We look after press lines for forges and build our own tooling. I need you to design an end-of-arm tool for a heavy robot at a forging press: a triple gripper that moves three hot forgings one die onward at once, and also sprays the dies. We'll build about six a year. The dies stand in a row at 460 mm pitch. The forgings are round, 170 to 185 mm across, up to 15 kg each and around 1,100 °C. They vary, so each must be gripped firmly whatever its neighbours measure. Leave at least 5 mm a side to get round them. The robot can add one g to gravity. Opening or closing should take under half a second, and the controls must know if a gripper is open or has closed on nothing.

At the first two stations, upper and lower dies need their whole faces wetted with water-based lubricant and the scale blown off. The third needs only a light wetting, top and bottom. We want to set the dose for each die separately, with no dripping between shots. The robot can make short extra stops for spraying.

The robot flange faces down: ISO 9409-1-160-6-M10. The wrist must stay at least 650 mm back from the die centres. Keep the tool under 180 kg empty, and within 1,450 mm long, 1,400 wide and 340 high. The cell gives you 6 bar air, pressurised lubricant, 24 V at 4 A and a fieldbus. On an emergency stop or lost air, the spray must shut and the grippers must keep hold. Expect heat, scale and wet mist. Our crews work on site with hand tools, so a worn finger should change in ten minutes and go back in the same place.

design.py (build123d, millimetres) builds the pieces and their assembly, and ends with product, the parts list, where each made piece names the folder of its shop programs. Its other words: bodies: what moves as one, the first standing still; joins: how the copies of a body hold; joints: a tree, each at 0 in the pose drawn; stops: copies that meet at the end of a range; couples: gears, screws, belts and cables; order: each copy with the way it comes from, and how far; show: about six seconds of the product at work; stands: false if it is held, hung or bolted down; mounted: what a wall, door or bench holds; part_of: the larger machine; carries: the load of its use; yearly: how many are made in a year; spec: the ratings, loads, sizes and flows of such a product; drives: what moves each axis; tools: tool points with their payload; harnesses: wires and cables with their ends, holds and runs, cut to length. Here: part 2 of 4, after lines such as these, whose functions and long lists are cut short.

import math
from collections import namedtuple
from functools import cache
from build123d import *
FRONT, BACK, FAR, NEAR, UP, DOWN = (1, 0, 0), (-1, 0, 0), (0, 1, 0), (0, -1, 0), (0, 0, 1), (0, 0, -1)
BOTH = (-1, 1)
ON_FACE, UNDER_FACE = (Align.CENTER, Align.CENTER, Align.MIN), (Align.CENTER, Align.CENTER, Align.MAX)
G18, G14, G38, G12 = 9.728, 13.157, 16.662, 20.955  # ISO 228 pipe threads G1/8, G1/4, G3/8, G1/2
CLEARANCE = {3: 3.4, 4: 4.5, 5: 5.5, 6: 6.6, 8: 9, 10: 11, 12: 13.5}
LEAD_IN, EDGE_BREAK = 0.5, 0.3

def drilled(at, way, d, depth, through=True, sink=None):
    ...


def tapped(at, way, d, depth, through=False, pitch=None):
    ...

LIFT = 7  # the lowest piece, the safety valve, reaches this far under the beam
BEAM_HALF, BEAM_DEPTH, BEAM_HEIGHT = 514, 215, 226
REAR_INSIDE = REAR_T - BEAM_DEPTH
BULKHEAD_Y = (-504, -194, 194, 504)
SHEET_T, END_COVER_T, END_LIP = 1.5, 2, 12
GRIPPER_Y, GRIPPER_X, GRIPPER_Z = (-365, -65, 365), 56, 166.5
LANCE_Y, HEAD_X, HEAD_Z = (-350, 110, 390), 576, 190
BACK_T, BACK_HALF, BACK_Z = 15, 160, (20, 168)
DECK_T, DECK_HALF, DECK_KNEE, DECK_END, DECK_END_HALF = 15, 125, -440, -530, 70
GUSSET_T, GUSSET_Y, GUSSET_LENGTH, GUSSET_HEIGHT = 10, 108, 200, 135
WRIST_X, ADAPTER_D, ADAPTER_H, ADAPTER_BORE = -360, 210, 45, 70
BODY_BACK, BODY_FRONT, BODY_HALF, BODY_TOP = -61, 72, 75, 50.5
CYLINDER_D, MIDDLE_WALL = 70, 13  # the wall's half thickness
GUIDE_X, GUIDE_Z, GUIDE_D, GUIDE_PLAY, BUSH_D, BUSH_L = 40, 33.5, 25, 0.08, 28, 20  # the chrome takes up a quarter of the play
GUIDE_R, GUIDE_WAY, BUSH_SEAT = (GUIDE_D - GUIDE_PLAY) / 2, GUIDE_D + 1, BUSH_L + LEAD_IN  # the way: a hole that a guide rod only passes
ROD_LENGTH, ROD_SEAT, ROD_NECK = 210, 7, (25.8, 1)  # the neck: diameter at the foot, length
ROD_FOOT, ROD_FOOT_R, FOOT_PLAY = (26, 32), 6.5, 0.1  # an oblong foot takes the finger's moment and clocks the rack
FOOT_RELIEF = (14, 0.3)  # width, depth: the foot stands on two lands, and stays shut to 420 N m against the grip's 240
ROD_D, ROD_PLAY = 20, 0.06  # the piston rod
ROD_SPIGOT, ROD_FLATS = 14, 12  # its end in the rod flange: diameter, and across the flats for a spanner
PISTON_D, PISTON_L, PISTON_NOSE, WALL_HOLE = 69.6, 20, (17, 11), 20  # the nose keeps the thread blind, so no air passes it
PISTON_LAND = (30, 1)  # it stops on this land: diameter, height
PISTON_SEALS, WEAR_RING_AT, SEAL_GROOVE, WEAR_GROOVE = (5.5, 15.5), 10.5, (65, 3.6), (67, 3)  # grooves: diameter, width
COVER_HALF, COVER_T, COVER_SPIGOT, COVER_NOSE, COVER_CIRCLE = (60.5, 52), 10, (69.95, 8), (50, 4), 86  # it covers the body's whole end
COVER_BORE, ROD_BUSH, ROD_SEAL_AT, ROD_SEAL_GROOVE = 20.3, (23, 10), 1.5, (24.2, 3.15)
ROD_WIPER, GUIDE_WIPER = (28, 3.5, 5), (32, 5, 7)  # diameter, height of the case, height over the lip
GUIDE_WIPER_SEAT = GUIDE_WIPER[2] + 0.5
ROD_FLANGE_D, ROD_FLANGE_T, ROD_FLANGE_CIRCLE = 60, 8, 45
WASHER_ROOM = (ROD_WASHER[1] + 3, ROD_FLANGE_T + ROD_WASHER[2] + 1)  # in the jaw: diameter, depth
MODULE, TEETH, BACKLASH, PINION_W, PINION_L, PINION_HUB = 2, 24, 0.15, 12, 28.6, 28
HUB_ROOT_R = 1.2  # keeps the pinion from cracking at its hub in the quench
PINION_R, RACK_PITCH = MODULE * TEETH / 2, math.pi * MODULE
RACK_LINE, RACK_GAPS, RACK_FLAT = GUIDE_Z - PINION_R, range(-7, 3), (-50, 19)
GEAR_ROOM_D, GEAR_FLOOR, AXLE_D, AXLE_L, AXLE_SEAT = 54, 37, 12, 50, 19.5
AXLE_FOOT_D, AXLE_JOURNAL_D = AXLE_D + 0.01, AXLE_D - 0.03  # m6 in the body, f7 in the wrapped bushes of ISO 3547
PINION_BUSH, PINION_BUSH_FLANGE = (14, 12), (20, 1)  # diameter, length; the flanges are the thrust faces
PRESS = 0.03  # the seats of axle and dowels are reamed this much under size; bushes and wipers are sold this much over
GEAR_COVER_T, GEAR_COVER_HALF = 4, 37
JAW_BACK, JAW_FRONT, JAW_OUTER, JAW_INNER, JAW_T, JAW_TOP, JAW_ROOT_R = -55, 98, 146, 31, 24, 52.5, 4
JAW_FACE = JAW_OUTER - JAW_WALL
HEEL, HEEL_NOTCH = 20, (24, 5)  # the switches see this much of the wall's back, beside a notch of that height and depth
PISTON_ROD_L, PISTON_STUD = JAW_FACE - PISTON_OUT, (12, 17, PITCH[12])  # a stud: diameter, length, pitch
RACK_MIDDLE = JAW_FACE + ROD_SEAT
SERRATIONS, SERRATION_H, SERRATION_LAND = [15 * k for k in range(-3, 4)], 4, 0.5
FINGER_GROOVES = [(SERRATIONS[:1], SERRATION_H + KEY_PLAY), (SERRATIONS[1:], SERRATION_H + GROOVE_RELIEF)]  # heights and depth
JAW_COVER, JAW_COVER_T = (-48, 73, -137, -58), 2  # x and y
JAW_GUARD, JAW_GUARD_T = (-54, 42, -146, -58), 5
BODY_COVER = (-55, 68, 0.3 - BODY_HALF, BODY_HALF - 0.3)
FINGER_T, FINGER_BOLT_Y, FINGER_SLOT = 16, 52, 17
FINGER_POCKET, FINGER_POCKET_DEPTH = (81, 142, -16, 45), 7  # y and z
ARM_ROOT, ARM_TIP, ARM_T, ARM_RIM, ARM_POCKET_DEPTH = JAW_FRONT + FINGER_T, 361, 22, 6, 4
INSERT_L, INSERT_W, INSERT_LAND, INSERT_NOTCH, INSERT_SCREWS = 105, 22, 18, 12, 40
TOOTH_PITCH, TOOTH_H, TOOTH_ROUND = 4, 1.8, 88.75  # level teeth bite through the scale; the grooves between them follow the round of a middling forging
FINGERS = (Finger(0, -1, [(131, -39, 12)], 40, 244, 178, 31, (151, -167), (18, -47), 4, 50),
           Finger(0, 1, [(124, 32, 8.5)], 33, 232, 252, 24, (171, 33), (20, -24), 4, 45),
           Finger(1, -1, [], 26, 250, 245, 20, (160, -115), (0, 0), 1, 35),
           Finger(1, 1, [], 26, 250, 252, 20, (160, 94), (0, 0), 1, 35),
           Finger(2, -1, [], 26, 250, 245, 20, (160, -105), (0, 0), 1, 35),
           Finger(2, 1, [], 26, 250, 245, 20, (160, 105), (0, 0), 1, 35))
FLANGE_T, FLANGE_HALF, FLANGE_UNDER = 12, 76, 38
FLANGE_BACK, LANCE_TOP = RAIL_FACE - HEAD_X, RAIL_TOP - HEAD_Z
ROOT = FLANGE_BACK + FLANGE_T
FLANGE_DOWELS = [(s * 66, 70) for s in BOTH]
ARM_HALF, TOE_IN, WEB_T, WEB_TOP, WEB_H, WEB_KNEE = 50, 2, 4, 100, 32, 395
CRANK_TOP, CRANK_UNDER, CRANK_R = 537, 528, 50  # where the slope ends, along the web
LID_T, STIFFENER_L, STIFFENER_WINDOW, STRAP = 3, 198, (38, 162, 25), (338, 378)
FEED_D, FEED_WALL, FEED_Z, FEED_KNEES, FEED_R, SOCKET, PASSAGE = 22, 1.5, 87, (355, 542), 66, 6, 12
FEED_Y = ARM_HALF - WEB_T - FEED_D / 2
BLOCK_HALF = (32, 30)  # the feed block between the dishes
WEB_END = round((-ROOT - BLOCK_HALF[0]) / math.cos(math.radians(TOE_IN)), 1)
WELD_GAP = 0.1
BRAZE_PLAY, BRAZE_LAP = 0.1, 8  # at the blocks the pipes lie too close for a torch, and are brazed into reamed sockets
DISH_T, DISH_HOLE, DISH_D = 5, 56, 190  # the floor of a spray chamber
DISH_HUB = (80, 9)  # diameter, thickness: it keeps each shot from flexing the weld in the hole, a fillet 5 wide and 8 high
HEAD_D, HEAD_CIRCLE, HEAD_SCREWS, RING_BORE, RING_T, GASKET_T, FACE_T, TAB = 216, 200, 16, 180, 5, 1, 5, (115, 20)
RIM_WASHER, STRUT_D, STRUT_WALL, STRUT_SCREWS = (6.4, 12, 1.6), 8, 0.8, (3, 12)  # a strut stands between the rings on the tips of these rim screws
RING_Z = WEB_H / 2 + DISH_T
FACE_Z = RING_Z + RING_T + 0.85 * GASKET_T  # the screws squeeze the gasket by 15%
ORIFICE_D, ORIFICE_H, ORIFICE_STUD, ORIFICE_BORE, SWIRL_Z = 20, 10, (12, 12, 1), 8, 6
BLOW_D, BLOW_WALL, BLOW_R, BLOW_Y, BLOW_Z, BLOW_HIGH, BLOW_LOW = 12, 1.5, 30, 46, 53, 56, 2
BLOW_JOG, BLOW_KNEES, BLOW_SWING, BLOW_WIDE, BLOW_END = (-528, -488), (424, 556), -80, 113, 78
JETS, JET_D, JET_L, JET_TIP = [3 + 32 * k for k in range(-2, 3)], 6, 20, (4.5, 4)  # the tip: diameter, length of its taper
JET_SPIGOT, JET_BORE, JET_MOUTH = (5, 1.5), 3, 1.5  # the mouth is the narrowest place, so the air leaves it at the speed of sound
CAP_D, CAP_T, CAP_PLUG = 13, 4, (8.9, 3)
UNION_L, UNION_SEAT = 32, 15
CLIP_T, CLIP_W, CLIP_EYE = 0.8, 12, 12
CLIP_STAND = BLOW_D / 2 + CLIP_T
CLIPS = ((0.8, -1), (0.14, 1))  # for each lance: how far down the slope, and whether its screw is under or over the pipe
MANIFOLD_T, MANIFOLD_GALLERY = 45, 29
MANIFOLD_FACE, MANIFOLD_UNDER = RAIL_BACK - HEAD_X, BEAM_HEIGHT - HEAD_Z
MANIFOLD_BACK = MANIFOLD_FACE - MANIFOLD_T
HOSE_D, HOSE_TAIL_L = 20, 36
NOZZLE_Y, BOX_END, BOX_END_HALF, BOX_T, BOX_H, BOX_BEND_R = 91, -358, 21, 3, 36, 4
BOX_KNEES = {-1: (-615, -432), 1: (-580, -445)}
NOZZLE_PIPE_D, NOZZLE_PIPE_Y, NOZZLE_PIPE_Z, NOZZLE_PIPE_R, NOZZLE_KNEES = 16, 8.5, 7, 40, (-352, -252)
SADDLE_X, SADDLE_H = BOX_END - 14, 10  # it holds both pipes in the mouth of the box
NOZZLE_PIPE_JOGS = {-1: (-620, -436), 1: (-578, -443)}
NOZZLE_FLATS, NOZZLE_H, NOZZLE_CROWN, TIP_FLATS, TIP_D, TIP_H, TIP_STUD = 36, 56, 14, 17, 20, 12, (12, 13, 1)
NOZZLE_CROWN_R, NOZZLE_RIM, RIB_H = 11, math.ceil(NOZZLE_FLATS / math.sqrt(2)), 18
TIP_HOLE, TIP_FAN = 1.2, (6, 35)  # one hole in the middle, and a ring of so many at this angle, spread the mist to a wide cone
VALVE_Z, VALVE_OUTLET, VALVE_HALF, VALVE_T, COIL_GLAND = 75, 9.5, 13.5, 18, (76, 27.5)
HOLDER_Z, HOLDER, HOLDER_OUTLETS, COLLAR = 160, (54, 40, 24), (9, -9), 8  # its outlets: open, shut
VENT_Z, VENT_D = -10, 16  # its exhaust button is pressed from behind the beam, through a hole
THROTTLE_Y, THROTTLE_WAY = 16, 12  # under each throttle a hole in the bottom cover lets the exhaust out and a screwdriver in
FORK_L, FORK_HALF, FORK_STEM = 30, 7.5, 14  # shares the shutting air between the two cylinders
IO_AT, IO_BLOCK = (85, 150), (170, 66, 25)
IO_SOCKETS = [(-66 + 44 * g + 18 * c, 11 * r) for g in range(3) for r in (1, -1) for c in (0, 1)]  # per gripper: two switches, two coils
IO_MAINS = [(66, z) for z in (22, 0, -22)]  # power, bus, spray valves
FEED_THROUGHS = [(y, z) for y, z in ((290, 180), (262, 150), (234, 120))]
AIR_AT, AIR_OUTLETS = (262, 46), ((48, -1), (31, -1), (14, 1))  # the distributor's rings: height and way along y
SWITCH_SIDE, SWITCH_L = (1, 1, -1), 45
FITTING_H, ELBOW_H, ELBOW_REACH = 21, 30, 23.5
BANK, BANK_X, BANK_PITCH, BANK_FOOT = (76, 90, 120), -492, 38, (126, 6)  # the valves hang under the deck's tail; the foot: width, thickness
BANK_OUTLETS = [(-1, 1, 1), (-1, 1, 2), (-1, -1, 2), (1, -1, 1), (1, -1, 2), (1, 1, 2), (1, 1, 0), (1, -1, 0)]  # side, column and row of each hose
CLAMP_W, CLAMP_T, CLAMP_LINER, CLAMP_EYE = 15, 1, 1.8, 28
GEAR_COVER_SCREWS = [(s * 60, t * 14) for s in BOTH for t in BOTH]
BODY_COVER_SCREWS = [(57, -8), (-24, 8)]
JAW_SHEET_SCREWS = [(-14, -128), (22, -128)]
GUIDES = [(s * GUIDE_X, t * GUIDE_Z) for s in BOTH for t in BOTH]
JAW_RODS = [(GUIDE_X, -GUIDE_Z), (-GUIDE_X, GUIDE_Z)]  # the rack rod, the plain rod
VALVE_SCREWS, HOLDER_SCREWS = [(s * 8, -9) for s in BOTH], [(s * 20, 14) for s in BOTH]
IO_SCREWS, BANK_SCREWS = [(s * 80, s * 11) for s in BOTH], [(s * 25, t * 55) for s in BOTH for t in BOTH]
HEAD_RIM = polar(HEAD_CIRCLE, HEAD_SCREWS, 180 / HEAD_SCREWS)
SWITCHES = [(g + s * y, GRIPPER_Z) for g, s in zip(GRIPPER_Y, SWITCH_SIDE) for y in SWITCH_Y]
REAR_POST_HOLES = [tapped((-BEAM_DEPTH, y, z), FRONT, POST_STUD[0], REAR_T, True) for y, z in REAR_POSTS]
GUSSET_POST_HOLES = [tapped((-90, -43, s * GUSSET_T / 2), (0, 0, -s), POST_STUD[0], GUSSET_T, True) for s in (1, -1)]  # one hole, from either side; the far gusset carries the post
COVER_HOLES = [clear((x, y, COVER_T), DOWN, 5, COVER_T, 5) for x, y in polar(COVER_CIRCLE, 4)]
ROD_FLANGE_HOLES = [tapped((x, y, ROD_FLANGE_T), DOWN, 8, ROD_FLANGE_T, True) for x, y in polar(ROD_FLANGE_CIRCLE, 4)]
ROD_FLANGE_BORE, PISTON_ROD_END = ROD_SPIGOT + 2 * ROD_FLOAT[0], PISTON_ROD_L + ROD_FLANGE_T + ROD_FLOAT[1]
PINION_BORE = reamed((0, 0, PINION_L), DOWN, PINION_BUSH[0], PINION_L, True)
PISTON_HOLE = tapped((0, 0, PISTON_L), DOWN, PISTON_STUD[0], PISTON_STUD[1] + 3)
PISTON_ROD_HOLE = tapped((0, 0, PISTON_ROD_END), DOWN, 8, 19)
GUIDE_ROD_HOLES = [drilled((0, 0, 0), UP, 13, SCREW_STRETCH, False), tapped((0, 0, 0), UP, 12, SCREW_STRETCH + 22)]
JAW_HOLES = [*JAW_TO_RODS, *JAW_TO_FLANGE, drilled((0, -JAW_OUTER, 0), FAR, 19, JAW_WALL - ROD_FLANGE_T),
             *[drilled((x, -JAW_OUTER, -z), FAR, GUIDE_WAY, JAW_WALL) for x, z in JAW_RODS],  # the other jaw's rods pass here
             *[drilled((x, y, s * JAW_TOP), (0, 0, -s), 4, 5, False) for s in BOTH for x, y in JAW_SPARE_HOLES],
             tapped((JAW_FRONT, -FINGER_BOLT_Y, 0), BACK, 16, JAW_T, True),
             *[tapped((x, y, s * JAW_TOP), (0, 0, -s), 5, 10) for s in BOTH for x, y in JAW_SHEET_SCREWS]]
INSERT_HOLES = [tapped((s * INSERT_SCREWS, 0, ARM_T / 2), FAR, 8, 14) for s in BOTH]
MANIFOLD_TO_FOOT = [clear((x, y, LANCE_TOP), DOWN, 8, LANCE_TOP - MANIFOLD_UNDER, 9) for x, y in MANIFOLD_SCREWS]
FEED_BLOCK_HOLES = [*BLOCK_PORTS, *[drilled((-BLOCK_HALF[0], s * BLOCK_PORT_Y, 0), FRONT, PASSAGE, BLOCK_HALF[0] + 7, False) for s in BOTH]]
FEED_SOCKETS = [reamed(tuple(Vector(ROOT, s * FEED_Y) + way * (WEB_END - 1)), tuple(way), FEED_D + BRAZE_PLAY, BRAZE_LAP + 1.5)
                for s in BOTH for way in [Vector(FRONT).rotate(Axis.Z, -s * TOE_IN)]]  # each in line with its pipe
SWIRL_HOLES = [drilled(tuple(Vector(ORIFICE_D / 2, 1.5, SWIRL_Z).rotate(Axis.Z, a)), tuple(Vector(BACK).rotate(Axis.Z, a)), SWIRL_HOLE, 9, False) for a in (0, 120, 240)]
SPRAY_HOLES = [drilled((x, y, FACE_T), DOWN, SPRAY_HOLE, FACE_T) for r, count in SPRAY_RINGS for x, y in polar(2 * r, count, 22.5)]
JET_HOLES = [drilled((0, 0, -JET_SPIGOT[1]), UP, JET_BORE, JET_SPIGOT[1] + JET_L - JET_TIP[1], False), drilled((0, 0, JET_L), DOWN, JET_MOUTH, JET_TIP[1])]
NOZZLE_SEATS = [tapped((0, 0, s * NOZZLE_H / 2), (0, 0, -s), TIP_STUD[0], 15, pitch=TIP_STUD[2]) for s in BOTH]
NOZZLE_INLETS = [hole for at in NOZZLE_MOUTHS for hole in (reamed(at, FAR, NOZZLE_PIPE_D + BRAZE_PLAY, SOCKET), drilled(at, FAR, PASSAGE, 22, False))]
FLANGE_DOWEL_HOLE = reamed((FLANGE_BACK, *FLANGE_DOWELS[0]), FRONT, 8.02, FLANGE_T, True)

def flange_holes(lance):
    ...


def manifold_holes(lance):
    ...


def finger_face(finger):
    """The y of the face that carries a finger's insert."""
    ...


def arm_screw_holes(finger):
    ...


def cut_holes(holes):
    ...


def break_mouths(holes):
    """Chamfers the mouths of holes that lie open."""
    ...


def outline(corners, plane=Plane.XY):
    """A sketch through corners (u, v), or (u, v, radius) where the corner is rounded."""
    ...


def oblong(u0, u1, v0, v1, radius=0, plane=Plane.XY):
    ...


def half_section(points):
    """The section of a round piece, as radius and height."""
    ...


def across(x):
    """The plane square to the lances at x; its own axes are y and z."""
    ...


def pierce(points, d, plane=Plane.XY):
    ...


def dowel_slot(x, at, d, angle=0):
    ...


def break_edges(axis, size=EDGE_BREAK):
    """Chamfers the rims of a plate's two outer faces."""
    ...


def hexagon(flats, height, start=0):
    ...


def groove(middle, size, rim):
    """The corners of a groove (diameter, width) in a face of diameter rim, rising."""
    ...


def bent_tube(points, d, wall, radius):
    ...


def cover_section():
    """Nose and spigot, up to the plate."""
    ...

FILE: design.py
def cover_seat(d, mouth, floor, bore):
    """A seat with its lead-in, from the mouth to the bore that goes on behind it."""
    return [(d / 2 + LEAD_IN, mouth), (d / 2, mouth + math.copysign(LEAD_IN, floor - mouth)), (d / 2, floor), (bore / 2, floor)]


COVER_INSIDE = -COVER_SPIGOT[1] - COVER_NOSE[1]
ROD_BUSH_SEAT = cover_seat(ROD_BUSH[0], COVER_INSIDE, COVER_INSIDE + ROD_BUSH[1], COVER_BORE)
ROD_WIPER_SEAT = cover_seat(ROD_WIPER[0], COVER_T, COVER_T - ROD_WIPER[2], COVER_BORE)


def cover_outline():
    return oblong(-COVER_HALF[0], COVER_HALF[0], -COVER_HALF[1], COVER_HALF[1], 6)


def make_cylinder_cover():
    with BuildPart() as way:
        revolve(half_section([(0, COVER_T), *cover_seat(GUIDE_WIPER[0], COVER_T, COVER_T - GUIDE_WIPER_SEAT, GUIDE_WAY), (GUIDE_WAY / 2, 0), (0, 0)]), Axis.Z)
    with BuildPart() as cover:
        extrude(cover_outline(), amount=COVER_T)
        revolve(half_section([(0, COVER_INSIDE), *cover_section(), (0, 0)]), Axis.Z)
        revolve(half_section([(0, COVER_INSIDE), *ROD_BUSH_SEAT, *groove(ROD_SEAL_AT, ROD_SEAL_GROOVE, COVER_BORE), *reversed(ROD_WIPER_SEAT), (0, COVER_T)]),
                Axis.Z, mode=Mode.SUBTRACT)  # bush, seal and wiper of the piston rod
        with Locations(*GUIDES):  # a wiper for each guide rod
            add(way.part, mode=Mode.SUBTRACT)
        cut_holes(COVER_HOLES)
    return cover.part


def piston_section():
    r, (nose, length), (land, height) = PISTON_D / 2, PISTON_NOSE, PISTON_LAND
    return [(0, -length), (nose / 2 - 1, -length), (nose / 2, 1 - length), (nose / 2, 0), (land / 2, 0), (land / 2, height), (r - LEAD_IN, height), (r, height + LEAD_IN),
            *groove(PISTON_SEALS[0], SEAL_GROOVE, PISTON_D), *groove(WEAR_RING_AT, WEAR_GROOVE, PISTON_D), *groove(PISTON_SEALS[1], SEAL_GROOVE, PISTON_D),
            (r, PISTON_L), (0, PISTON_L)]


def make_piston():
    with BuildPart() as piston:
        revolve(half_section(piston_section()), Axis.Z)
        cut_holes([PISTON_HOLE])
    return piston.part


def rod_section(r, length):
    return [(r - 1, 0), (r, 1), (r, length - 1), (r - 1, length), (0, length)]


def stud_section(d, length, pitch):
    """A threaded stud under z = 0, with its chamfer and relief."""
    depth, relief = round(0.75 * pitch, 1), math.ceil(1.5 * pitch)
    return [(d / 2 - depth, -length), (d / 2, depth - length), (d / 2, -relief), (d / 2 - depth, -relief), (d / 2 - depth, 0)]


def make_piston_rod():
    with BuildPart() as rod:
        revolve(half_section([(0, -PISTON_STUD[1]), *stud_section(*PISTON_STUD), *rod_section((ROD_D - ROD_PLAY) / 2, PISTON_ROD_L)]), Axis.Z)
        with BuildSketch(Plane.XY.offset(PISTON_ROD_L)):
            Circle(ROD_SPIGOT / 2)
            Rectangle(ROD_FLATS, ROD_D, mode=Mode.INTERSECT)
        extrude(amount=PISTON_ROD_END - PISTON_ROD_L)
        cut_holes([PISTON_ROD_HOLE])
    return rod.part


def make_rod_flange():
    with BuildPart() as flange:
        Cylinder(ROD_FLANGE_D / 2, ROD_FLANGE_T, align=ON_FACE)
        chamfer(flange.edges().group_by(Axis.Z)[-1], 1)
        pierce([(0, 0)], ROD_FLANGE_BORE)
        cut_holes(ROD_FLANGE_HOLES)
    return flange.part


def rod_foot():
    return oblong(-ROD_FOOT[0] / 2, ROD_FOOT[0] / 2, -ROD_FOOT[1] / 2, ROD_FOOT[1] / 2, ROD_FOOT_R)


def rod_seats():
    w, h = ((size + FOOT_PLAY) / 2 for size in ROD_FOOT)
    return [oblong(x - w, x + w, z - h, z + h, ROD_FOOT_R, Plane.XZ.offset(JAW_FACE)) for x, z in JAW_RODS]


GUIDE_ROD_SECTION = [(ROD_NECK[0] / 2, ROD_SEAT), (GUIDE_R, ROD_SEAT + ROD_NECK[1]), *rod_section(GUIDE_R, ROD_LENGTH)[2:]]


def make_guide_rod():
    with BuildPart() as rod:
        extrude(rod_foot(), amount=ROD_SEAT)
        revolve(half_section([(0, ROD_SEAT), *GUIDE_ROD_SECTION]), Axis.Z)
        Box(FOOT_RELIEF[0], 2 * ROD_FOOT[1], FOOT_RELIEF[1], align=ON_FACE, mode=Mode.SUBTRACT)
        cut_holes(GUIDE_ROD_HOLES)
    return rod.part


def make_rack_rod():
    step, flank = RACK_PITCH, math.tan(math.radians(20))
    root, tip = RACK_LINE - 1.25 * MODULE, RACK_LINE + MODULE
    with BuildPart() as rod:
        add(make_guide_rod())
        extrude(oblong(tip, GUIDE_D, RACK_MIDDLE + RACK_FLAT[0], RACK_MIDDLE + RACK_FLAT[1], 0, Plane.YZ), amount=GUIDE_D, both=True, mode=Mode.SUBTRACT)
        for k in RACK_GAPS:
            gap = [(y, RACK_MIDDLE + k * step + s * (step / 4 + (y - RACK_LINE) * flank)) for y, s in ((root, -1), (tip, -1), (tip, 1), (root, 1))]
            extrude(outline(gap, Plane.YZ), amount=GUIDE_D, both=True, mode=Mode.SUBTRACT)
    return rod.part


AXLE_SECTION = [(0, 0), *rod_section(AXLE_FOOT_D / 2, AXLE_L)[:2], (AXLE_FOOT_D / 2, AXLE_SEAT), (AXLE_JOURNAL_D / 2, AXLE_SEAT), *rod_section(AXLE_JOURNAL_D / 2, AXLE_L)[2:]]


def make_pinion_axle():
    with BuildPart() as axle:
        revolve(half_section(AXLE_SECTION), Axis.Z)
    return axle.part


def make_pinion():
    base, root, tip = PINION_R * math.cos(math.radians(20)), PINION_R - 1.25 * MODULE, PINION_R + MODULE

    def flank(r, tooth, side):
        roll = [math.tan(a) - a for a in (math.radians(20), math.acos(base / max(r, base)))]
        a = 2 * math.pi * tooth / TEETH + side * ((RACK_PITCH / 2 - BACKLASH) / (2 * PINION_R) + roll[0] - roll[1])
        return r * math.cos(a), r * math.sin(a)

    with BuildPart() as pinion:
        with BuildSketch():
            with BuildLine():
                for k in range(TEETH):
                    for side in BOTH:
                        ThreePointArc(*[flank(r, k, side) for r in (base, PINION_R, tip)])
                    Line(flank(tip, k, -1), flank(tip, k, 1))
                    Polyline(flank(base, k, 1), flank(root, k, 1.15), flank(root, k + 1, -1.15), flank(base, k + 1, -1))
            make_face()
        extrude(amount=PINION_W)
        Cylinder(PINION_HUB / 2, PINION_L, align=ON_FACE)
        fillet(pinion.faces().filter_by(Axis.Z).sort_by(Axis.Z)[1].inner_wires()[0].edges(), HUB_ROOT_R)
        cut_holes([PINION_BORE])
    return pinion.part


def make_gear_cover():
    with BuildPart() as cover:
        extrude(oblong(-BODY_HALF, BODY_HALF, 0.3 - GEAR_COVER_HALF, GEAR_COVER_HALF - 0.3, 2), amount=GEAR_COVER_T)
        with Locations(*[(u, v, GEAR_COVER_T) for u, v in GEAR_COVER_SCREWS]):
            CounterSinkHole(CLEARANCE[5] / 2, 5.6, counter_sink_angle=90)
    return cover.part


def make_body_cover():
    with BuildPart() as cover:
        extrude(oblong(*BODY_COVER, 2), amount=SHEET_T)
        pierce(BODY_COVER_SCREWS, CLEARANCE[4])
    return cover.part


def heel_notch():
    return oblong(HEEL - JAW_OUTER, 10 - JAW_FACE, -HEEL_NOTCH[0] / 2, HEEL_NOTCH[0] / 2, 6.5, across(JAW_BACK))


def make_jaw():
    leg, h, land = JAW_FRONT - JAW_T, SERRATION_H, SERRATION_LAND
    with BuildPart() as jaw:
        extrude(outline([(JAW_BACK, -JAW_OUTER), (JAW_FRONT, -JAW_OUTER), (JAW_FRONT, -JAW_INNER), (leg, -JAW_INNER), (leg, -JAW_FACE, JAW_ROOT_R), (JAW_BACK, -JAW_FACE)]),
                amount=JAW_TOP, both=True)
        for z in SERRATIONS:
            extrude(outline([(JAW_FRONT, z - h), (JAW_FRONT + h - land, z - land), (JAW_FRONT + h - land, z + land), (JAW_FRONT, z + h)], Plane.XZ.offset(JAW_INNER)),
                    amount=JAW_OUTER - JAW_INNER)
        with Locations(Plane((JAW_FRONT, -FINGER_BOLT_Y, 0), z_dir=FRONT)):
            Cylinder(10, h, align=ON_FACE, mode=Mode.SUBTRACT)  # spot face for the finger's bolt
        with Locations(Plane.XZ.offset(JAW_FACE)):
            Cylinder(ROD_FLANGE_D / 2 + 0.5, ROD_FLANGE_T, align=ON_FACE, mode=Mode.SUBTRACT)
            Cylinder(WASHER_ROOM[0] / 2, WASHER_ROOM[1], align=ON_FACE, mode=Mode.SUBTRACT)
        extrude(heel_notch(), amount=HEEL_NOTCH[1], mode=Mode.SUBTRACT)
        for pocket in rod_seats():
            extrude(pocket, amount=ROD_SEAT, mode=Mode.SUBTRACT)
        cut_holes(JAW_HOLES)
    return jaw.part


def jaw_sheet(size, thickness):
    with BuildPart() as sheet:
        extrude(oblong(*size, 3), amount=thickness / 2, both=True)
        pierce(JAW_SHEET_SCREWS, CLEARANCE[5])
    return sheet.part


def make_jaw_cover():
    return jaw_sheet(JAW_COVER, JAW_COVER_T)


def make_jaw_guard():
    return jaw_sheet(JAW_GUARD, JAW_GUARD_T)


def finger_plate_outline(side):
    """With a slot, open toward the other jaw, so that the finger slides off a loosened bolt."""
    r, end = FINGER_SLOT / 2, FINGER_BOLT_Y + 8  # the slot's end meets the M16 bolt, and so places the finger sideways
    half = [(JAW_OUTER, JAW_TOP, 1), (JAW_INNER, JAW_TOP, 1), (JAW_INNER, r, 1), (end, r, r - 1)]
    return outline([(side * y, z, c) for y, z, c in half] + [(side * y, -z, c) for y, z, c in reversed(half)], across(ARM_ROOT))


def finger_plate_pocket(side):
    y0, y1, z0, z1 = FINGER_POCKET
    return oblong(side * y0, side * y1, z0, z1, 8, across(ARM_ROOT))


def finger_plate(side):
    with BuildPart() as plate:
        extrude(finger_plate_outline(side), amount=-FINGER_T)
        extrude(finger_plate_pocket(side), amount=-FINGER_POCKET_DEPTH, mode=Mode.SUBTRACT)
        fillet(plate.faces().filter_by(Axis.X).sort_by(Axis.X)[1].edges(), 4)
        chamfer(plate.edges().group_by(Axis.X)[-1], EDGE_BREAK)
        for heights, depth in FINGER_GROOVES:
            for z in heights:
                extrude(outline([(JAW_FRONT, z - depth), (JAW_FRONT + depth, z), (JAW_FRONT, z + depth)], Plane.XZ), amount=2 * JAW_OUTER, both=True, mode=Mode.SUBTRACT)
    return plate.part


def make_near_finger_plate():
    return finger_plate(-1)


def make_far_finger_plate():
    return finger_plate(1)

def arm_corners(finger):
    inner, s = finger_face(finger), finger.side
    outer = inner + s * finger.width
    return [(ARM_ROOT, s * (JAW_INNER + 1), 0), *finger.heel, (finger.inner_knee, inner, 8.5), (ARM_TIP, inner, 1), (ARM_TIP, outer, 2),
            (finger.outer_knee, outer, 25), (ARM_ROOT, s * (JAW_OUTER - 1), 0)]


def arm_pocket(finger):
    """The pocket leaves a rim all round, twice as wide at the weld and at the tip."""
    corners = [Vector(corner[:2]) for corner in arm_corners(finger)]
    sides = [(a, (b - a).normalized()) for a, b in zip(corners, corners[1:] + corners[:1]) if (b - a).length > 20]
    sides = [(a + way.rotate(Axis.Z, finger.side * 90) * ARM_RIM * (2 if abs(way.X) < 0.01 else 1), way) for a, way in sides]
    meets = [a + u * ((b - a).cross(v).Z / u.cross(v).Z) for (a, u), (b, v) in zip(sides, sides[1:] + sides[:1])]
    return outline([(p.X, p.Y, 6.5) for p in meets], Plane.XY.offset(ARM_T))


def arm_windows(finger):
    return [(finger.first_hole[0] + k * finger.hole_step[0], finger.first_hole[1] + k * finger.hole_step[1]) for k in range(finger.holes)]


def window_rims(arm):
    """Where the lightening holes lie wholly in the pocket's floor."""
    return [rim for floor in arm.faces().filter_by(Axis.Z).group_by(Axis.Z)[1] for rim in floor.inner_wires()]


def finger_arm(finger):
    with BuildPart() as arm:
        extrude(outline(arm_corners(finger)), amount=ARM_T)
        extrude(arm_pocket(finger), amount=-ARM_POCKET_DEPTH, mode=Mode.SUBTRACT)
        fillet(arm.faces().filter_by(Axis.Z).sort_by(Axis.Z)[1].edges(), 3)
        pierce(arm_windows(finger), finger.hole_d)
        break_edges(Axis.Z)
        chamfer([rim.edge() for rim in window_rims(arm)], EDGE_BREAK)
        cut_holes(arm_screw_holes(finger))
    return arm.part


def make_finger_arm_a():
    return finger_arm(FINGERS[0])


def make_finger_arm_b():
    return finger_arm(FINGERS[1])


def make_finger_arm_c():
    return finger_arm(FINGERS[2])


def make_finger_arm_d():
    return finger_arm(FINGERS[3])


def make_finger_arm_e():
    return finger_arm(FINGERS[4])


def make_finger_arm_f():
    return finger_arm(FINGERS[5])


def insert_outline():
    end = INSERT_L / 2
    return outline([(-end, 0, 1), (end, 0, 1), (end, INSERT_W, 1), (end - INSERT_LAND, INSERT_W, 5), (0, INSERT_W - INSERT_NOTCH, 40), (INSERT_LAND - end, INSERT_W, 5), (-end, INSERT_W, 1)])


def make_grip_insert():
    deep, half = TOOTH_ROUND + TOOTH_H, TOOTH_PITCH / 2
    grooves = [corner for z in range(1, ARM_T, TOOTH_PITCH) for corner in ((deep - half, z - half), (deep, z))]
    slope = math.atan2(INSERT_NOTCH, INSERT_L / 2 - INSERT_LAND)
    with BuildPart() as cutter:  # it stands where the forging does, and only its ridges reach the notch
        revolve(half_section([(0, -1), *grooves, (deep - half, ARM_T + 1), (0, ARM_T + 1)]), Axis.Z)
    with BuildPart() as insert:
        extrude(insert_outline(), amount=ARM_T)
        with Locations((0, INSERT_W - INSERT_NOTCH + TOOTH_ROUND / math.cos(slope))):
            add(cutter.part, mode=Mode.SUBTRACT)
        cut_holes(INSERT_HOLES)
    return insert.part


# ---------------------------------------------------------------- lances
def flange_outline():
    return oblong(-FLANGE_HALF, FLANGE_HALF, FLANGE_UNDER, LANCE_TOP, 2, across(ROOT))


def flange_slot():
    return dowel_slot(FLANGE_BACK, FLANGE_DOWELS[1], 8)


def lance_flange(lance):
    with BuildPart() as flange:
        extrude(flange_outline(), amount=-FLANGE_T)
        extrude(flange_slot(), amount=FLANGE_T, dir=FRONT, mode=Mode.SUBTRACT)
        cut_holes([*flange_holes(lance), FLANGE_DOWEL_HOLE])
    return flange.part


def make_lance_flange():
    return lance_flange(0)


def make_nozzle_flange():
    return lance_flange(2)


def manifold(lance):
    with BuildPart() as block:
        extrude(oblong(-FLANGE_HALF, FLANGE_HALF, MANIFOLD_UNDER, LANCE_TOP, 0, across(MANIFOLD_BACK)), amount=MANIFOLD_T)
        chamfer(block.edges(), EDGE_BREAK)
        cut_holes(manifold_holes(lance))
        break_mouths(MANIFOLD_TO_FOOT)
    return block.part


def make_lance_manifold():
    return manifold(0)


def make_nozzle_manifold():
    return manifold(2)


def web_plane(side, inset):
    """The upright plane that lies inset inside a web's outer face; its axes run along the web and up."""
    along = Vector(FRONT).rotate(Axis.Z, -side * TOE_IN)
    return Plane((ROOT, side * (ARM_HALF - inset), 0), along, along.cross(Vector(UP)))


def make_arm_web():
    with BuildPart() as web:
        extrude(oblong(WELD_GAP, WEB_KNEE, WEB_TOP - WEB_H, WEB_TOP), amount=WEB_T / 2, both=True)
        chamfer(web.edges().filter_by(Axis.X), EDGE_BREAK)
    return web.part


def clip_spot(lance):
    """In a web's plane: the middle of the blow pipe at its clip, and the way from there to the screw."""
    share, side = CLIPS[lance]
    top, foot = Vector(BLOW_KNEES[0], BLOW_HIGH), Vector(BLOW_KNEES[1], BLOW_LOW)
    return top + (foot - top) * share, (foot - top).normalized().rotate(Axis.Z, side * 90)


def clip_hole(lance):
    middle, way = clip_spot(lance)
    return tapped(tuple(middle + way * CLIP_EYE + Vector(0, 0, WEB_T / 2)), DOWN, 4, WEB_T, True)


def crank_outline():
    end = WEB_END - WELD_GAP
    return outline([(WEB_KNEE, WEB_TOP), (WEB_KNEE, WEB_TOP - WEB_H), (CRANK_UNDER, -WEB_H / 2, CRANK_R), (end, -WEB_H / 2), (end, WEB_H / 2), (CRANK_TOP, WEB_H / 2, CRANK_R)])


def crank_web(lance):
    with BuildPart() as web:
        extrude(crank_outline(), amount=WEB_T / 2, both=True)
        cut_holes([clip_hole(lance)])
    return web.part


def make_first_crank_web():
    return crank_web(0)


def make_second_crank_web():
    return crank_web(1)


def lid_half(length):
    """Half the width of a plate that lies on both webs, this far from the flange; it leaves a ledge for the weld."""
    return ARM_HALF - 1.5 - length * math.tan(math.radians(TOE_IN))


def make_stiffener():
    x0, x1, window = STIFFENER_WINDOW
    half = [(0, lid_half(0)), (STIFFENER_L - 14, lid_half(STIFFENER_L - 14)), (STIFFENER_L, lid_half(STIFFENER_L) - 9)]
    with BuildPart() as stiffener:
        extrude(outline(half + [(x, -y) for x, y in reversed(half)]), amount=LID_T)
        extrude(oblong(x0, x1, -window, window, 4), amount=LID_T, mode=Mode.SUBTRACT)
    return stiffener.part


def make_cross_strap():
    with BuildPart() as strap:
        extrude(outline([(x, lid_half(x)) for x in STRAP] + [(x, -lid_half(x)) for x in reversed(STRAP)]), amount=LID_T)
    return strap.part


FEED_PATH = [(1 - SOCKET, FEED_Z, 0), (FEED_KNEES[0], FEED_Z, 0), (FEED_KNEES[1], 0, 0), (WEB_END + BRAZE_LAP, 0, 0)]


def make_feed_pipe():
    return bent_tube(FEED_PATH, FEED_D, FEED_WALL, FEED_R)


def make_feed_block():
    with BuildPart() as block:
        Box(2 * BLOCK_HALF[0], 2 * BLOCK_HALF[1], WEB_H)
        cut_holes([*FEED_BLOCK_HOLES, *FEED_SOCKETS])
    return block.part


def make_dish():
    with BuildPart() as dish:
        Cylinder(DISH_D / 2, DISH_T, align=ON_FACE)
        Cylinder(DISH_HUB[0] / 2, DISH_HUB[1], align=ON_FACE)
        pierce([(0, 0)], DISH_HOLE)
    return dish.part


def head_outline():
    with BuildSketch() as sketch:
        Circle(HEAD_D / 2)
        add(oblong(0, TAB[0], -TAB[1] / 2, TAB[1] / 2, 2))  # a tab to prise the plate off
    return sketch.sketch


RING_HOLES = [tapped((x, y, RING_T), DOWN, 6, RING_T, True) for x, y in HEAD_RIM]


def make_head_ring():
    with BuildPart() as ring:
        extrude(head_outline(), amount=RING_T)
        pierce([(0, 0)], RING_BORE)
        cut_holes(RING_HOLES)
    return ring.part


def make_head_gasket():
    with BuildPart() as gasket:
        Cylinder(HEAD_D / 2 - 0.5, GASKET_T, align=ON_FACE)
        pierce([(0, 0)], RING_BORE)
        pierce(HEAD_RIM, CLEARANCE[6])
    return gasket.part


def make_face_plate():
    with BuildPart() as plate:
        extrude(head_outline(), amount=FACE_T)
        pierce(HEAD_RIM, CLEARANCE[6])
        cut_holes(SPRAY_HOLES)
    return plate.part


def make_head_strut():
    return sleeve(STRUT_D - 2 * STRUT_WALL, STRUT_D, 2 * RING_Z)


ORIFICE_INLET = drilled((0, 0, -ORIFICE_STUD[1]), UP, ORIFICE_BORE, ORIFICE_STUD[1] + SWIRL_Z + 0.4, False)
ORIFICE_SECTION = [(0, -ORIFICE_STUD[1]), *stud_section(*ORIFICE_STUD), (ORIFICE_D / 2, 0), (ORIFICE_D / 2, ORIFICE_H), (0, ORIFICE_H)]


def make_swirl_orifice():
    with BuildPart() as orifice:
        revolve(half_section(ORIFICE_SECTION), Axis.Z)
        cut_holes([ORIFICE_INLET, *SWIRL_HOLES])
    return orifice.part


def blow_path(side):
    knee, foot = [web_plane(side, -CLIP_STAND).from_local_coords((u, z, 0)) for u, z in zip(BLOW_KNEES, (BLOW_HIGH, BLOW_LOW))]
    return [(ROOT + UNION_SEAT, side * BLOW_Y, BLOW_Z), (BLOW_JOG[0], side * BLOW_Y, BLOW_Z), (BLOW_JOG[1], knee.Y, BLOW_HIGH), tuple(knee), tuple(foot),
            (BLOW_SWING, side * BLOW_WIDE, BLOW_LOW), (BLOW_END, side * BLOW_WIDE, BLOW_LOW)]


def jet_holes(side):
    return [drilled((x, side * BLOW_WIDE, BLOW_LOW + BLOW_D / 2 + 1), DOWN, JET_SPIGOT[0] + 0.1, BLOW_D + 2) for x in JETS]


def blow_pipe(side):
    with BuildPart() as pipe:
        add(bent_tube(blow_path(side), BLOW_D, BLOW_WALL, BLOW_R))
        cut_holes(jet_holes(side))
    return pipe.part


def make_near_blow_pipe():
    return blow_pipe(-1)


def make_far_blow_pipe():
    return blow_pipe(1)


JET_SECTION = [(0, -JET_SPIGOT[1]), (JET_SPIGOT[0] / 2, -JET_SPIGOT[1]), (JET_SPIGOT[0] / 2, 0), (JET_D / 2, 0), (JET_D / 2, JET_L - JET_TIP[1]), (JET_TIP[0] / 2, JET_L), (0, JET_L)]


def make_jet_tube():
    with BuildPart() as tube:  # its spigot ends in the blow pipe's wall, and leaves the bore free for the next jets
        revolve(half_section(JET_SECTION), Axis.Z)
        cut_holes(JET_HOLES)
    return tube.part


CAP_SECTION = [(0, -CAP_PLUG[1]), (CAP_PLUG[0] / 2 - LEAD_IN, -CAP_PLUG[1]), (CAP_PLUG[0] / 2, LEAD_IN - CAP_PLUG[1]), (CAP_PLUG[0] / 2, 0), (CAP_D / 2, 0), (CAP_D / 2, CAP_T), (0, CAP_T)]


def make_pipe_cap():
    with BuildPart() as cap:
        revolve(half_section(CAP_SECTION), Axis.Z)
    return cap.part


def box_line(side, inset):
    """The plan of one side of the nozzle lance's box, inset from its outer face."""
    (x0, x1), y0, y1 = BOX_KNEES[side], side * ARM_HALF, NOZZLE_Y + side * BOX_END_HALF
    shift = side * inset * math.tan(math.atan2(y1 - y0, x1 - x0) / 2)
    return [(ROOT, y0 - side * inset), (x0 + shift, y0 - side * inset), (x1 + shift, y1 - side * inset), (BOX_END, y1 - side * inset)]


def box_side(side):
    low, high = sorted((box_line(side, 0), box_line(side, BOX_T)), key=lambda line: line[0][1])
    radii = (0, BOX_BEND_R + BOX_T, BOX_BEND_R, 0)
    with BuildPart() as wall:
        extrude(outline([(*p, r) for line in (low, high[::-1]) for p, r in zip(line, radii)]), amount=-BOX_H)
        break_edges(Axis.Z)
    return wall.part


def make_near_box_side():
    return box_side(-1)


def make_far_box_side():
    return box_side(1)


def make_box_lid():
    with BuildPart() as lid:
        extrude(outline(box_line(-1, 1) + box_line(1, 1)[::-1]), amount=LID_T)
        break_edges(Axis.Z)
    return lid.part


def nozzle_path(side):
    (x0, x1), y, z = NOZZLE_PIPE_JOGS[side], NOZZLE_Y + side * NOZZLE_PIPE_Y, side * NOZZLE_PIPE_Z
    return [(ROOT + 1 - SOCKET, side * FEED_Y, FEED_Z), (x0, side * FEED_Y, FEED_Z), (x1, y, FEED_Z), (NOZZLE_KNEES[0], y, FEED_Z), (NOZZLE_KNEES[1], y, z),
            (SOCKET - 0.5 - NOZZLE_FLATS / 2, y, z)]


def make_lower_nozzle_pipe():
    return bent_tube(nozzle_path(-1), NOZZLE_PIPE_D, FEED_WALL, NOZZLE_PIPE_R)


def make_upper_nozzle_pipe():
    return bent_tube(nozzle_path(1), NOZZLE_PIPE_D, FEED_WALL, NOZZLE_PIPE_R)


def make_pipe_saddle():
    half = BOX_END_HALF - BOX_T - WELD_GAP
    with BuildPart() as saddle:
        extrude(oblong(-half, half, WEB_TOP - SADDLE_H, WEB_TOP), amount=BOX_T)
        pierce([(s * NOZZLE_PIPE_Y, FEED_Z) for s in BOTH], NOZZLE_PIPE_D + 2 * WELD_GAP)
    return saddle.part


def make_nozzle_rib():
    (x0, x1), h, end = NOZZLE_KNEES, RIB_H / 2, -NOZZLE_FLATS / 2
    with BuildPart() as rib:  # it carries the box's far side on along the upper pipe
        extrude(outline([(BOX_END, FEED_Z + h), (BOX_END, FEED_Z - h), (x1 - 3, NOZZLE_PIPE_Z - h, 40), (end, NOZZLE_PIPE_Z - h), (end, NOZZLE_PIPE_Z + h),
                         (x1 + 3, NOZZLE_PIPE_Z + h, 30), (x0 + 6, FEED_Z + h, 10)]), amount=BOX_T)
        break_edges(Axis.Z)
    return rib.part


def make_nozzle_block():
    top, r = NOZZLE_H / 2, NOZZLE_RIM
    with BuildPart() as block:
        Box(NOZZLE_FLATS, NOZZLE_FLATS, NOZZLE_H)
        revolve(half_section([(0, -top), (NOZZLE_CROWN_R, -top), (r, NOZZLE_CROWN - top), (r, top - NOZZLE_CROWN), (NOZZLE_CROWN_R, top), (0, top)]), Axis.Z, mode=Mode.INTERSECT)
        cut_holes([*NOZZLE_SEATS, *NOZZLE_INLETS])
    return block.part


TIP_HOLES = [drilled((0, 0, -TIP_STUD[1]), UP, 6, TIP_STUD[1] + TIP_H - 5, False), drilled((0, 0, TIP_H), DOWN, TIP_HOLE, 5)]
TIP_SECTION = [(0, -TIP_STUD[1]), *stud_section(*TIP_STUD), (TIP_D / 2, 0), (TIP_D / 2, TIP_H - 7), (TIP_D / 2 - 2.5, TIP_H - 2.5), (4, TIP_H), (0, TIP_H)]
TIP_RING = [drilled(tuple(Vector(5.8, 0, TIP_H - 1.2).rotate(Axis.Z, a)), tuple(Vector(DOWN).rotate(Axis.Y, TIP_FAN[1]).rotate(Axis.Z, a)), TIP_HOLE, 6.5, False)
            for a in range(0, 360, 360 // TIP_FAN[0])]


def make_nozzle_tip():
    with BuildPart() as tip:
        hexagon(TIP_FLATS, TIP_STUD[1] + TIP_H, -TIP_STUD[1])
        revolve(half_section(TIP_SECTION), Axis.Z, mode=Mode.INTERSECT)
        cut_holes([*TIP_HOLES, *TIP_RING])
    return tip.part


# ---------------------------------------------------------------- bought parts
SOCKET_HEADS = {3: (5.5, 2.5), 4: (7, 3), 5: (8.5, 4), 6: (10, 5), 8: (13, 6), 10: (16, 8), 12: (18, 10)}  # diameter, key
BUTTON_HEADS = {4: (7.6, 2.2, 2.5), 8: (14, 4.4, 5)}  # diameter, height, key
HEXAGON_HEADS = {6: (10, 4), 16: (24, 10)}  # across flats, height


def shank(d, length):
    revolve(half_section([(0, -length), (d / 2 - 0.5, -length), (d / 2, 0.5 - length), (d / 2, 0), (0, 0)]), Axis.Z)


def key_socket(key, top, depth):
    with BuildSketch(Plane.XY.offset(top)) as socket:
        RegularPolygon(key / 2, 6, major_radius=False)
    extrude(socket.sketch, amount=-depth, mode=Mode.SUBTRACT)


def cap_screw(d, length):
    head, key = SOCKET_HEADS[d]
    with BuildPart() as screw:
        Cylinder(head / 2, d, align=ON_FACE)
        chamfer(screw.edges().group_by(Axis.Z)[-1], d / 12)
        shank(d, length)
        key_socket(key, d, 0.55 * d)
    return screw.part


def button_screw(d, length):
    head, height, key = BUTTON_HEADS[d]
    with BuildPart() as screw:
        with BuildSketch(Plane.XZ):
            with BuildLine():
                Polyline((0.65 * key, height), (0, height), (0, 0), (head / 2, 0), (head / 2, 0.15 * height))
                RadiusArc((0.65 * key, height), (head / 2, 0.15 * height), 0.45 * head)
            make_face()
        revolve(axis=Axis.Z)
        shank(d, length)
        key_socket(key, height, 0.6 * height)
    return screw.part


def hexagon_screw(d, length):
    flats, height = HEXAGON_HEADS[d]
    with BuildPart() as screw:
        hexagon(flats, height)
        Cone(0.48 * flats + 1.7 * height, 0.48 * flats, height, align=ON_FACE, mode=Mode.INTERSECT)
        shank(d, length)
    return screw.part


def make_gear_cover_screw():
    with BuildPart() as screw:
        shank(5, 12)
        Cone(2.5, 5.6, 3.1, align=UNDER_FACE)
        key_socket(3, 0, 2.3)
    return screw.part


def dowel(d, length):
    with BuildPart() as pin:
        Cylinder(d / 2, length, align=ON_FACE)
        chamfer(pin.edges().filter_by(GeomType.CIRCLE), 0.8)
    return pin.part


def sleeve(bore, d, length, edge=0):
    with BuildPart() as ring:
        Cylinder(d / 2, length, align=ON_FACE)
        pierce([(0, 0)], bore)
        if edge:
            chamfer(ring.edges().filter_by(GeomType.CIRCLE), edge)
    return ring.part


def o_ring(bore, cord):
    with BuildPart() as ring:
        Torus((bore + cord) / 2, cord / 2)
    return ring.part


def wiper(rod, d, case, height):
    r, rim = rod / 2, (d + PRESS) / 2
    with BuildPart() as ring:  # its lip presses on the rod
        revolve(half_section([(r + 1.5, 0), (rim, 0), (rim, case), (r + 2, case), (r + 0.5, height), (r - 0.15, height), (r + 1.5, case / 2)]), Axis.Z)
    return ring.part


def make_pinion_bush():
    with BuildPart() as bush:
        Cylinder((PINION_BUSH[0] + PRESS) / 2, PINION_BUSH[1], align=ON_FACE)
        Cylinder(PINION_BUSH_FLANGE[0] / 2, PINION_BUSH_FLANGE[1], align=ON_FACE)
        pierce([(0, 0)], AXLE_D + 0.04)
    return bush.part


def make_wear_ring():
    with BuildPart() as ring:
        add(sleeve(WEAR_GROOVE[0], CYLINDER_D - 0.06, WEAR_GROOVE[1] - 0.1))
        extrude(oblong(0, CYLINDER_D, -1, 1), amount=WEAR_GROOVE[1], mode=Mode.SUBTRACT)
    return ring.part


def make_push_in_fitting():
    with BuildPart() as fitting:
        hexagon(14, 5)
        Cylinder(6.9, FITTING_H - 2.5, align=ON_FACE)
        Cylinder(6, FITTING_H, align=ON_FACE)
        shank(G18, 6)
        pierce([(0, 0)], 6)
    return fitting.part


def make_push_in_elbow():
    with BuildPart() as elbow:
        hexagon(13, 5)
        shank(G18, 6)
        Cylinder(6.2, ELBOW_H + 8, align=ON_FACE)
        with Locations(Plane((0, 0, ELBOW_H), z_dir=FRONT)):
            Cylinder(7.5, ELBOW_REACH, align=ON_FACE)
            Cylinder(3, ELBOW_REACH, align=ON_FACE, mode=Mode.SUBTRACT)
        Cylinder(2.8, 2 * ELBOW_H, mode=Mode.SUBTRACT)
    return elbow.part


def make_exhaust_throttle():
    with BuildPart() as throttle:
        hexagon(12, 5)
        revolve(half_section([(0, 0), (5.5, 0), (5.5, 12), (4, 12), (4, 14), (2, 14), (2, 17), (4.5, 17), (4.5, 20), (0, 20)]), Axis.Z)
        extrude(oblong(-5, 5, -0.6, 0.6, 0, Plane.XY.offset(20)), amount=-1.5, mode=Mode.SUBTRACT)
        shank(G18, 6)
    return throttle.part


def make_screw_plug():
    with BuildPart() as plug:
        Cylinder(9, 3, align=ON_FACE)
        shank(G14, 12)
        key_socket(6, 3, 7)
    return plug.part


def make_hose_tail():
    with BuildPart() as tail:
        hexagon(19, 8)
        crimps = [corner for z in (18, 24, 30) for corner in groove(z, (HOSE_D + 1, 2), HOSE_D + 3)]
        revolve(half_section([(0, 0), (7.5, 0), (7.5, 12), (HOSE_D / 2 + 1.5, 12), *crimps, (HOSE_D / 2 + 1.5, HOSE_TAIL_L), (0, HOSE_TAIL_L)]), Axis.Z)
        shank(G38, 8)
        pierce([(0, 0)], 7.5)
    return tail.part


def make_pipe_union():
    with BuildPart() as union:
        Cylinder(8.5, UNION_L, align=ON_FACE)
        hexagon(19, 8)
        hexagon(22, 13, UNION_L - 16)
        shank(G14, 10)
        pierce([(0, 0)], 8)
        with Locations((0, 0, UNION_SEAT)):
            Cylinder(BLOW_D / 2, UNION_L, align=ON_FACE, mode=Mode.SUBTRACT)
    return union.part


def p_clip(bore, t, width, eye, screw):
    r, end = bore / 2, eye + screw + 1.5
    with BuildPart() as clip:
        with BuildSketch(Plane.XZ):
            with BuildLine():
                for radius in (r, r + t):
                    CenterArc((0, r + t), radius, 0, 270)
                Polyline((0, 0), (end, 0), (end, t), (0, t))
                Polyline((r, r + t), (r, t + 0.1), (end, t + 0.1), (end, 2 * t), (r + t, 2 * t), (r + t, r + t))
            make_face()
        extrude(amount=width / 2, both=True)
        pierce([(eye, 0)], screw + 0.3)
    return clip.part


def clamp_middle(bore):
    return bore / 2 + CLAMP_LINER + CLAMP_T


def hose_clamp(bore):
    return p_clip(bore + 2 * CLAMP_LINER, CLAMP_T, CLAMP_W, CLAMP_EYE, 6)


def clamp_liner(bore):
    with BuildPart() as liner:
        with BuildSketch(Plane.XZ):
            with Locations((0, clamp_middle(bore))):
                Circle(bore / 2 + CLAMP_LINER)
                Circle(bore / 2, mode=Mode.SUBTRACT)
        extrude(amount=CLAMP_W / 2 + 1, both=True)
    return liner.part


def make_air_inlet():
    with BuildPart() as nipple:  # mates with a 7.2 mm European quick coupling
        hexagon(17, 7)
        revolve(half_section([(0, 0), (6, 0), *groove(16, (9.5, 3), 12), (6, 21), (5, 22), (5, 27), (0, 27)]), Axis.Z)
        shank(G14, 7)
        pierce([(0, 0)], 7.2)
    return nipple.part


def make_air_distributor():
    with BuildPart() as stack:
        hexagon(17, 5)
        Cylinder(9.5, AIR_OUTLETS[0][0] + 9, align=ON_FACE)
        shank(G14, 7)
        with Locations(*[Plane((0, 0, z), z_dir=(way, 0, 0)) for z, way in AIR_OUTLETS]):
            Cylinder(7.5, ELBOW_REACH, align=ON_FACE)
            Cylinder(3, ELBOW_REACH, align=ON_FACE, mode=Mode.SUBTRACT)
        Cylinder(4, 2 * AIR_OUTLETS[0][0] + 8, mode=Mode.SUBTRACT)
    return stack.part


VALVE_PORTS = [tapped((x, s * VALVE_HALF, VALVE_T / 2), (0, -s, 0), G18, 8, True) for x, s in ((-VALVE_OUTLET, 1), (VALVE_OUTLET, 1), (0, -1), (-THROTTLE_Y, -1), (THROTTLE_Y, -1))]


def make_gripper_valve():
    with BuildPart() as valve:
        Box(84, 2 * VALVE_HALF, VALVE_T, align=ON_FACE)
        fillet(valve.edges().filter_by(Axis.X), 1)
        for s in BOTH:  # a coil at each end, with its plug and gland
            extrude(oblong(s * 42, s * 68, -VALVE_HALF, 38.5, 2, Plane.XY.offset(0.5)), amount=VALVE_T - 1)
            with Locations(Plane((s * 68, COIL_GLAND[1], VALVE_T / 2), z_dir=(s, 0, 0))):
                Cylinder(6.5, COIL_GLAND[0] - 68, align=ON_FACE)
        pierce(VALVE_SCREWS, 3.3)
        cut_holes(VALVE_PORTS)
    return valve.part


def make_holding_valve():
    with BuildPart() as valve:
        Box(*HOLDER, align=ON_FACE)
        fillet(valve.edges().filter_by(Axis.Z), 2)
        with Locations(*[Plane((s * VALVE_OUTLET, -HOLDER[1] / 2, VALVE_T / 2), z_dir=NEAR) for s in BOTH], *[(0, y, HOLDER[2]) for y in HOLDER_OUTLETS]):
            Cylinder(7, COLLAR, align=ON_FACE)
            Cylinder(3, 2 * COLLAR, mode=Mode.SUBTRACT)
        with Locations((0, HOLDER_OUTLETS[1], HOLDER[2] + COLLAR)):
            Cylinder(4, FORK_STEM, align=UNDER_FACE, mode=Mode.SUBTRACT)
        with Locations((0, VENT_Z)):  # the exhaust button
            Cylinder(6, 2, align=ON_FACE, mode=Mode.SUBTRACT)
            Cylinder(5, 2, align=ON_FACE)
        pierce(HOLDER_SCREWS, CLEARANCE[4])
    return valve.part


def make_hose_fork():
    with BuildPart() as fork:
        extrude(oblong(-2 * FORK_HALF, 2 * FORK_HALF, -FORK_HALF, FORK_HALF, FORK_HALF - 0.5, Plane.XY.offset(4)), amount=FORK_L - 4)
        Cylinder(4, 2 * FORK_STEM)
        Cylinder(3, 2 * FORK_STEM, mode=Mode.SUBTRACT)
        extrude(oblong(-FORK_HALF, FORK_HALF, -2.5, 2.5, 0, Plane.XY.offset(8)), amount=5, mode=Mode.SUBTRACT)
        with Locations(*[(s * FORK_HALF, 0, 8) for s in BOTH]):
            Cylinder(3, FORK_L, align=ON_FACE, mode=Mode.SUBTRACT)
    return fork.part


def make_fieldbus_block():
    with BuildPart() as block:
        Box(IO_BLOCK[0], IO_BLOCK[1], IO_BLOCK[2] - 3, align=ON_FACE)
        fillet(block.edges().filter_by(Axis.Z), 5)
        for sockets, d in ((IO_SOCKETS, 10), (IO_MAINS, 14)):
            with Locations(*sockets):
                Cylinder(d / 2, IO_BLOCK[2], align=ON_FACE)
        pierce(IO_SCREWS, CLEARANCE[4])
    return block.part


FEED_THROUGH = (16, 24)  # how far it reaches outside and inside from the beam's rear face


def feed_through():
    with BuildPart() as socket:  # M12 sockets, IEC 61076-2-101
        hexagon(19, 5)
        Cylinder(6, FEED_THROUGH[0], align=ON_FACE)
        shank(16, FEED_THROUGH[1])
    return socket.part


def make_inductive_switch():
    with BuildPart() as switch:
        Cylinder(4, SWITCH_L, align=ON_FACE)
    return switch.part


def make_switch_nut():
    with BuildPart() as nut:
        hexagon(13, 4)
        pierce([(0, 0)], 8)
    return nut.part


BANK_PORTS = [tapped((column * BANK_PITCH / 2, side * BANK[1] / 2, -BANK_FOOT[1] - (row + 0.5) * BANK_PITCH), (0, -side, 0), G38, 10, True) for side, column, row in BANK_OUTLETS]
BANK_AIR_PORT, BANK_RELIEF_PORT = tapped((-BANK[0] / 2, 0, -85), FRONT, G12, 14, True), tapped((0, -22, -BANK[2]), UP, G12, 14, True)
BANK_SOCKET = (0, 25, -BANK[2] - 10)


def make_spray_valve_bank():
    """Six mixing valves, their common spray-air valve, and two blow valves. The mixing chambers stand open to one gallery, which the safety valve guards.
    A pressure switch is built into the spray-air inlet."""
    x, y = BANK[0] / 2, BANK[1] / 2
    with BuildPart() as bank:
        extrude(oblong(-x, x, -BANK_FOOT[0] / 2, BANK_FOOT[0] / 2, 5), amount=-BANK_FOOT[1])
        extrude(oblong(-x, x, -y, y, 2), amount=-BANK[2])
        with Locations(across(-x)):
            with Locations(*[(s * 22, -30) for s in BOTH]):  # coupling plugs for blow air and lubricant
                Cylinder(9, 30, align=UNDER_FACE)
                Cylinder(6, 60, mode=Mode.SUBTRACT)
        with Locations(BANK_SOCKET):
            Cylinder(7, 10, align=ON_FACE)
        pierce(BANK_SCREWS, CLEARANCE[6])
        cut_holes([*BANK_PORTS, BANK_AIR_PORT, BANK_RELIEF_PORT])
    return bank.part


def make_spray_regulator():
    with BuildPart() as regulator:
        hexagon(24, 8)
        shank(G12, 12)
        extrude(oblong(-25, 25, -25, 25, 6, Plane.XY.offset(8)), amount=50)
        Cylinder(9, 88, align=ON_FACE)  # coupling plug for the spray air
        with Locations(Plane((25, 0, 33), z_dir=FRONT)):
            Cylinder(18, 55, align=ON_FACE)  # locking knob
        pierce([(0, 0)], 12)
    return regulator.part


def make_safety_valve():
    with BuildPart() as valve:
        hexagon(27, 12)
        shank(G12, 12)
        Cylinder(12, 55, align=ON_FACE)
        Cylinder(5.5, 50, mode=Mode.SUBTRACT)
        pierce([(0, 20)], 9, Plane.YZ)
    return valve.part


# ---------------------------------------------------------------- where the copies sit
def seat(hole, lift=0):
    """The place of a screw in a hole: on the counterbore's floor, or lift above the mouth."""
    return Plane(Vector(hole.at) + Vector(hole.way) * ((hole.sink[1] if hole.sink else 0) - lift), z_dir=-Vector(hole.way)).location


def seats(frames, holes, lift=0):
    return [frame * seat(hole, lift) for frame in frames for hole in holes]


def each(frames, *places):
    return [frame * place for frame in frames for place in places]


def copies(piece, places):
    return [place * piece for place in places]


FORWARD, BACKWARD, FLIP = Plane.YZ.location, Plane(x_dir=FAR, z_dir=BACK, origin=(0, 0, 0)).location, Rot(180, 0, 0)
BEAM = Pos(0, 0, LIFT)
BULKHEADS = [BEAM * Pos(0, y) for y in BULKHEAD_Y]
BEAM_ENDS = [BEAM * Pos(0, s * BEAM_HALF) for s in BOTH]
WRIST = BEAM * Pos(WRIST_X, 0, BACK_Z[1] + DECK_T)
GRIPPERS = [BEAM * Pos(GRIPPER_X, y, GRIPPER_Z) for y in GRIPPER_Y]
HALVES = each(GRIPPERS, Pos(), FLIP)  # the far half of a gripper is the near one, turned over
AXES = each(HALVES, Plane.XZ.location)  # z runs outward along each cylinder
LANCES = [BEAM * Pos(HEAD_X, y, HEAD_Z) for y in LANCE_Y]
HEADS, NOZZLE_LANCE = LANCES[:2], LANCES[2]
DECKS = each(HEADS, Pos(), FLIP)  # upper and lower side of each head
NOZZLE = NOZZLE_LANCE * Pos(0, NOZZLE_Y)
PANEL = BEAM * across(REAR_INSIDE).location
VALVES = [PANEL * Pos(y, VALVE_Z) for y in GRIPPER_Y]
HOLDERS = [PANEL * Pos(y, HOLDER_Z) for y in GRIPPER_Y]

FORKS = each(HOLDERS, Pos(0, HOLDER_OUTLETS[1], HOLDER[2] + COLLAR))
IO, DISTRIBUTOR = PANEL * Pos(*IO_AT), PANEL * Pos(*AIR_AT)
SPRAY_BANK = BEAM * Pos(BANK_X, 0, BACK_Z[1])
GUSSETS = [BEAM * Pos(-BEAM_DEPTH - BACK_T, s * GUSSET_Y, BACK_Z[1]) * Plane.XZ.location for s in BOTH]
POSTS = [*seats([BEAM], REAR_POST_HOLES[:2]), GUSSETS[1] * seat(GUSSET_POST_HOLES[1]), BEAM * seat(REAR_POST_HOLES[2])]  # short and long in turn
COVERS = each(AXES, Pos(0, 0, BODY_HALF))
JET_PLACES = each(HEADS, *[Pos(x, s * BLOW_WIDE, BLOW_LOW) * turn * Pos(0, 0, BLOW_D / 2) for s in BOTH for turn in (Pos(), FLIP) for x in JETS])
RIM_PLACES = each(DECKS, *[Pos(x, y, FACE_Z + FACE_T) for x, y in HEAD_RIM])
SWITCH_PLACES = [BEAM * Pos(-0.2, y, z) * BACKWARD for y, z in SWITCHES]
FEED_THROUGH_PLACES = [BEAM * Pos(-BEAM_DEPTH, y, z) * BACKWARD for y, z in FEED_THROUGHS]
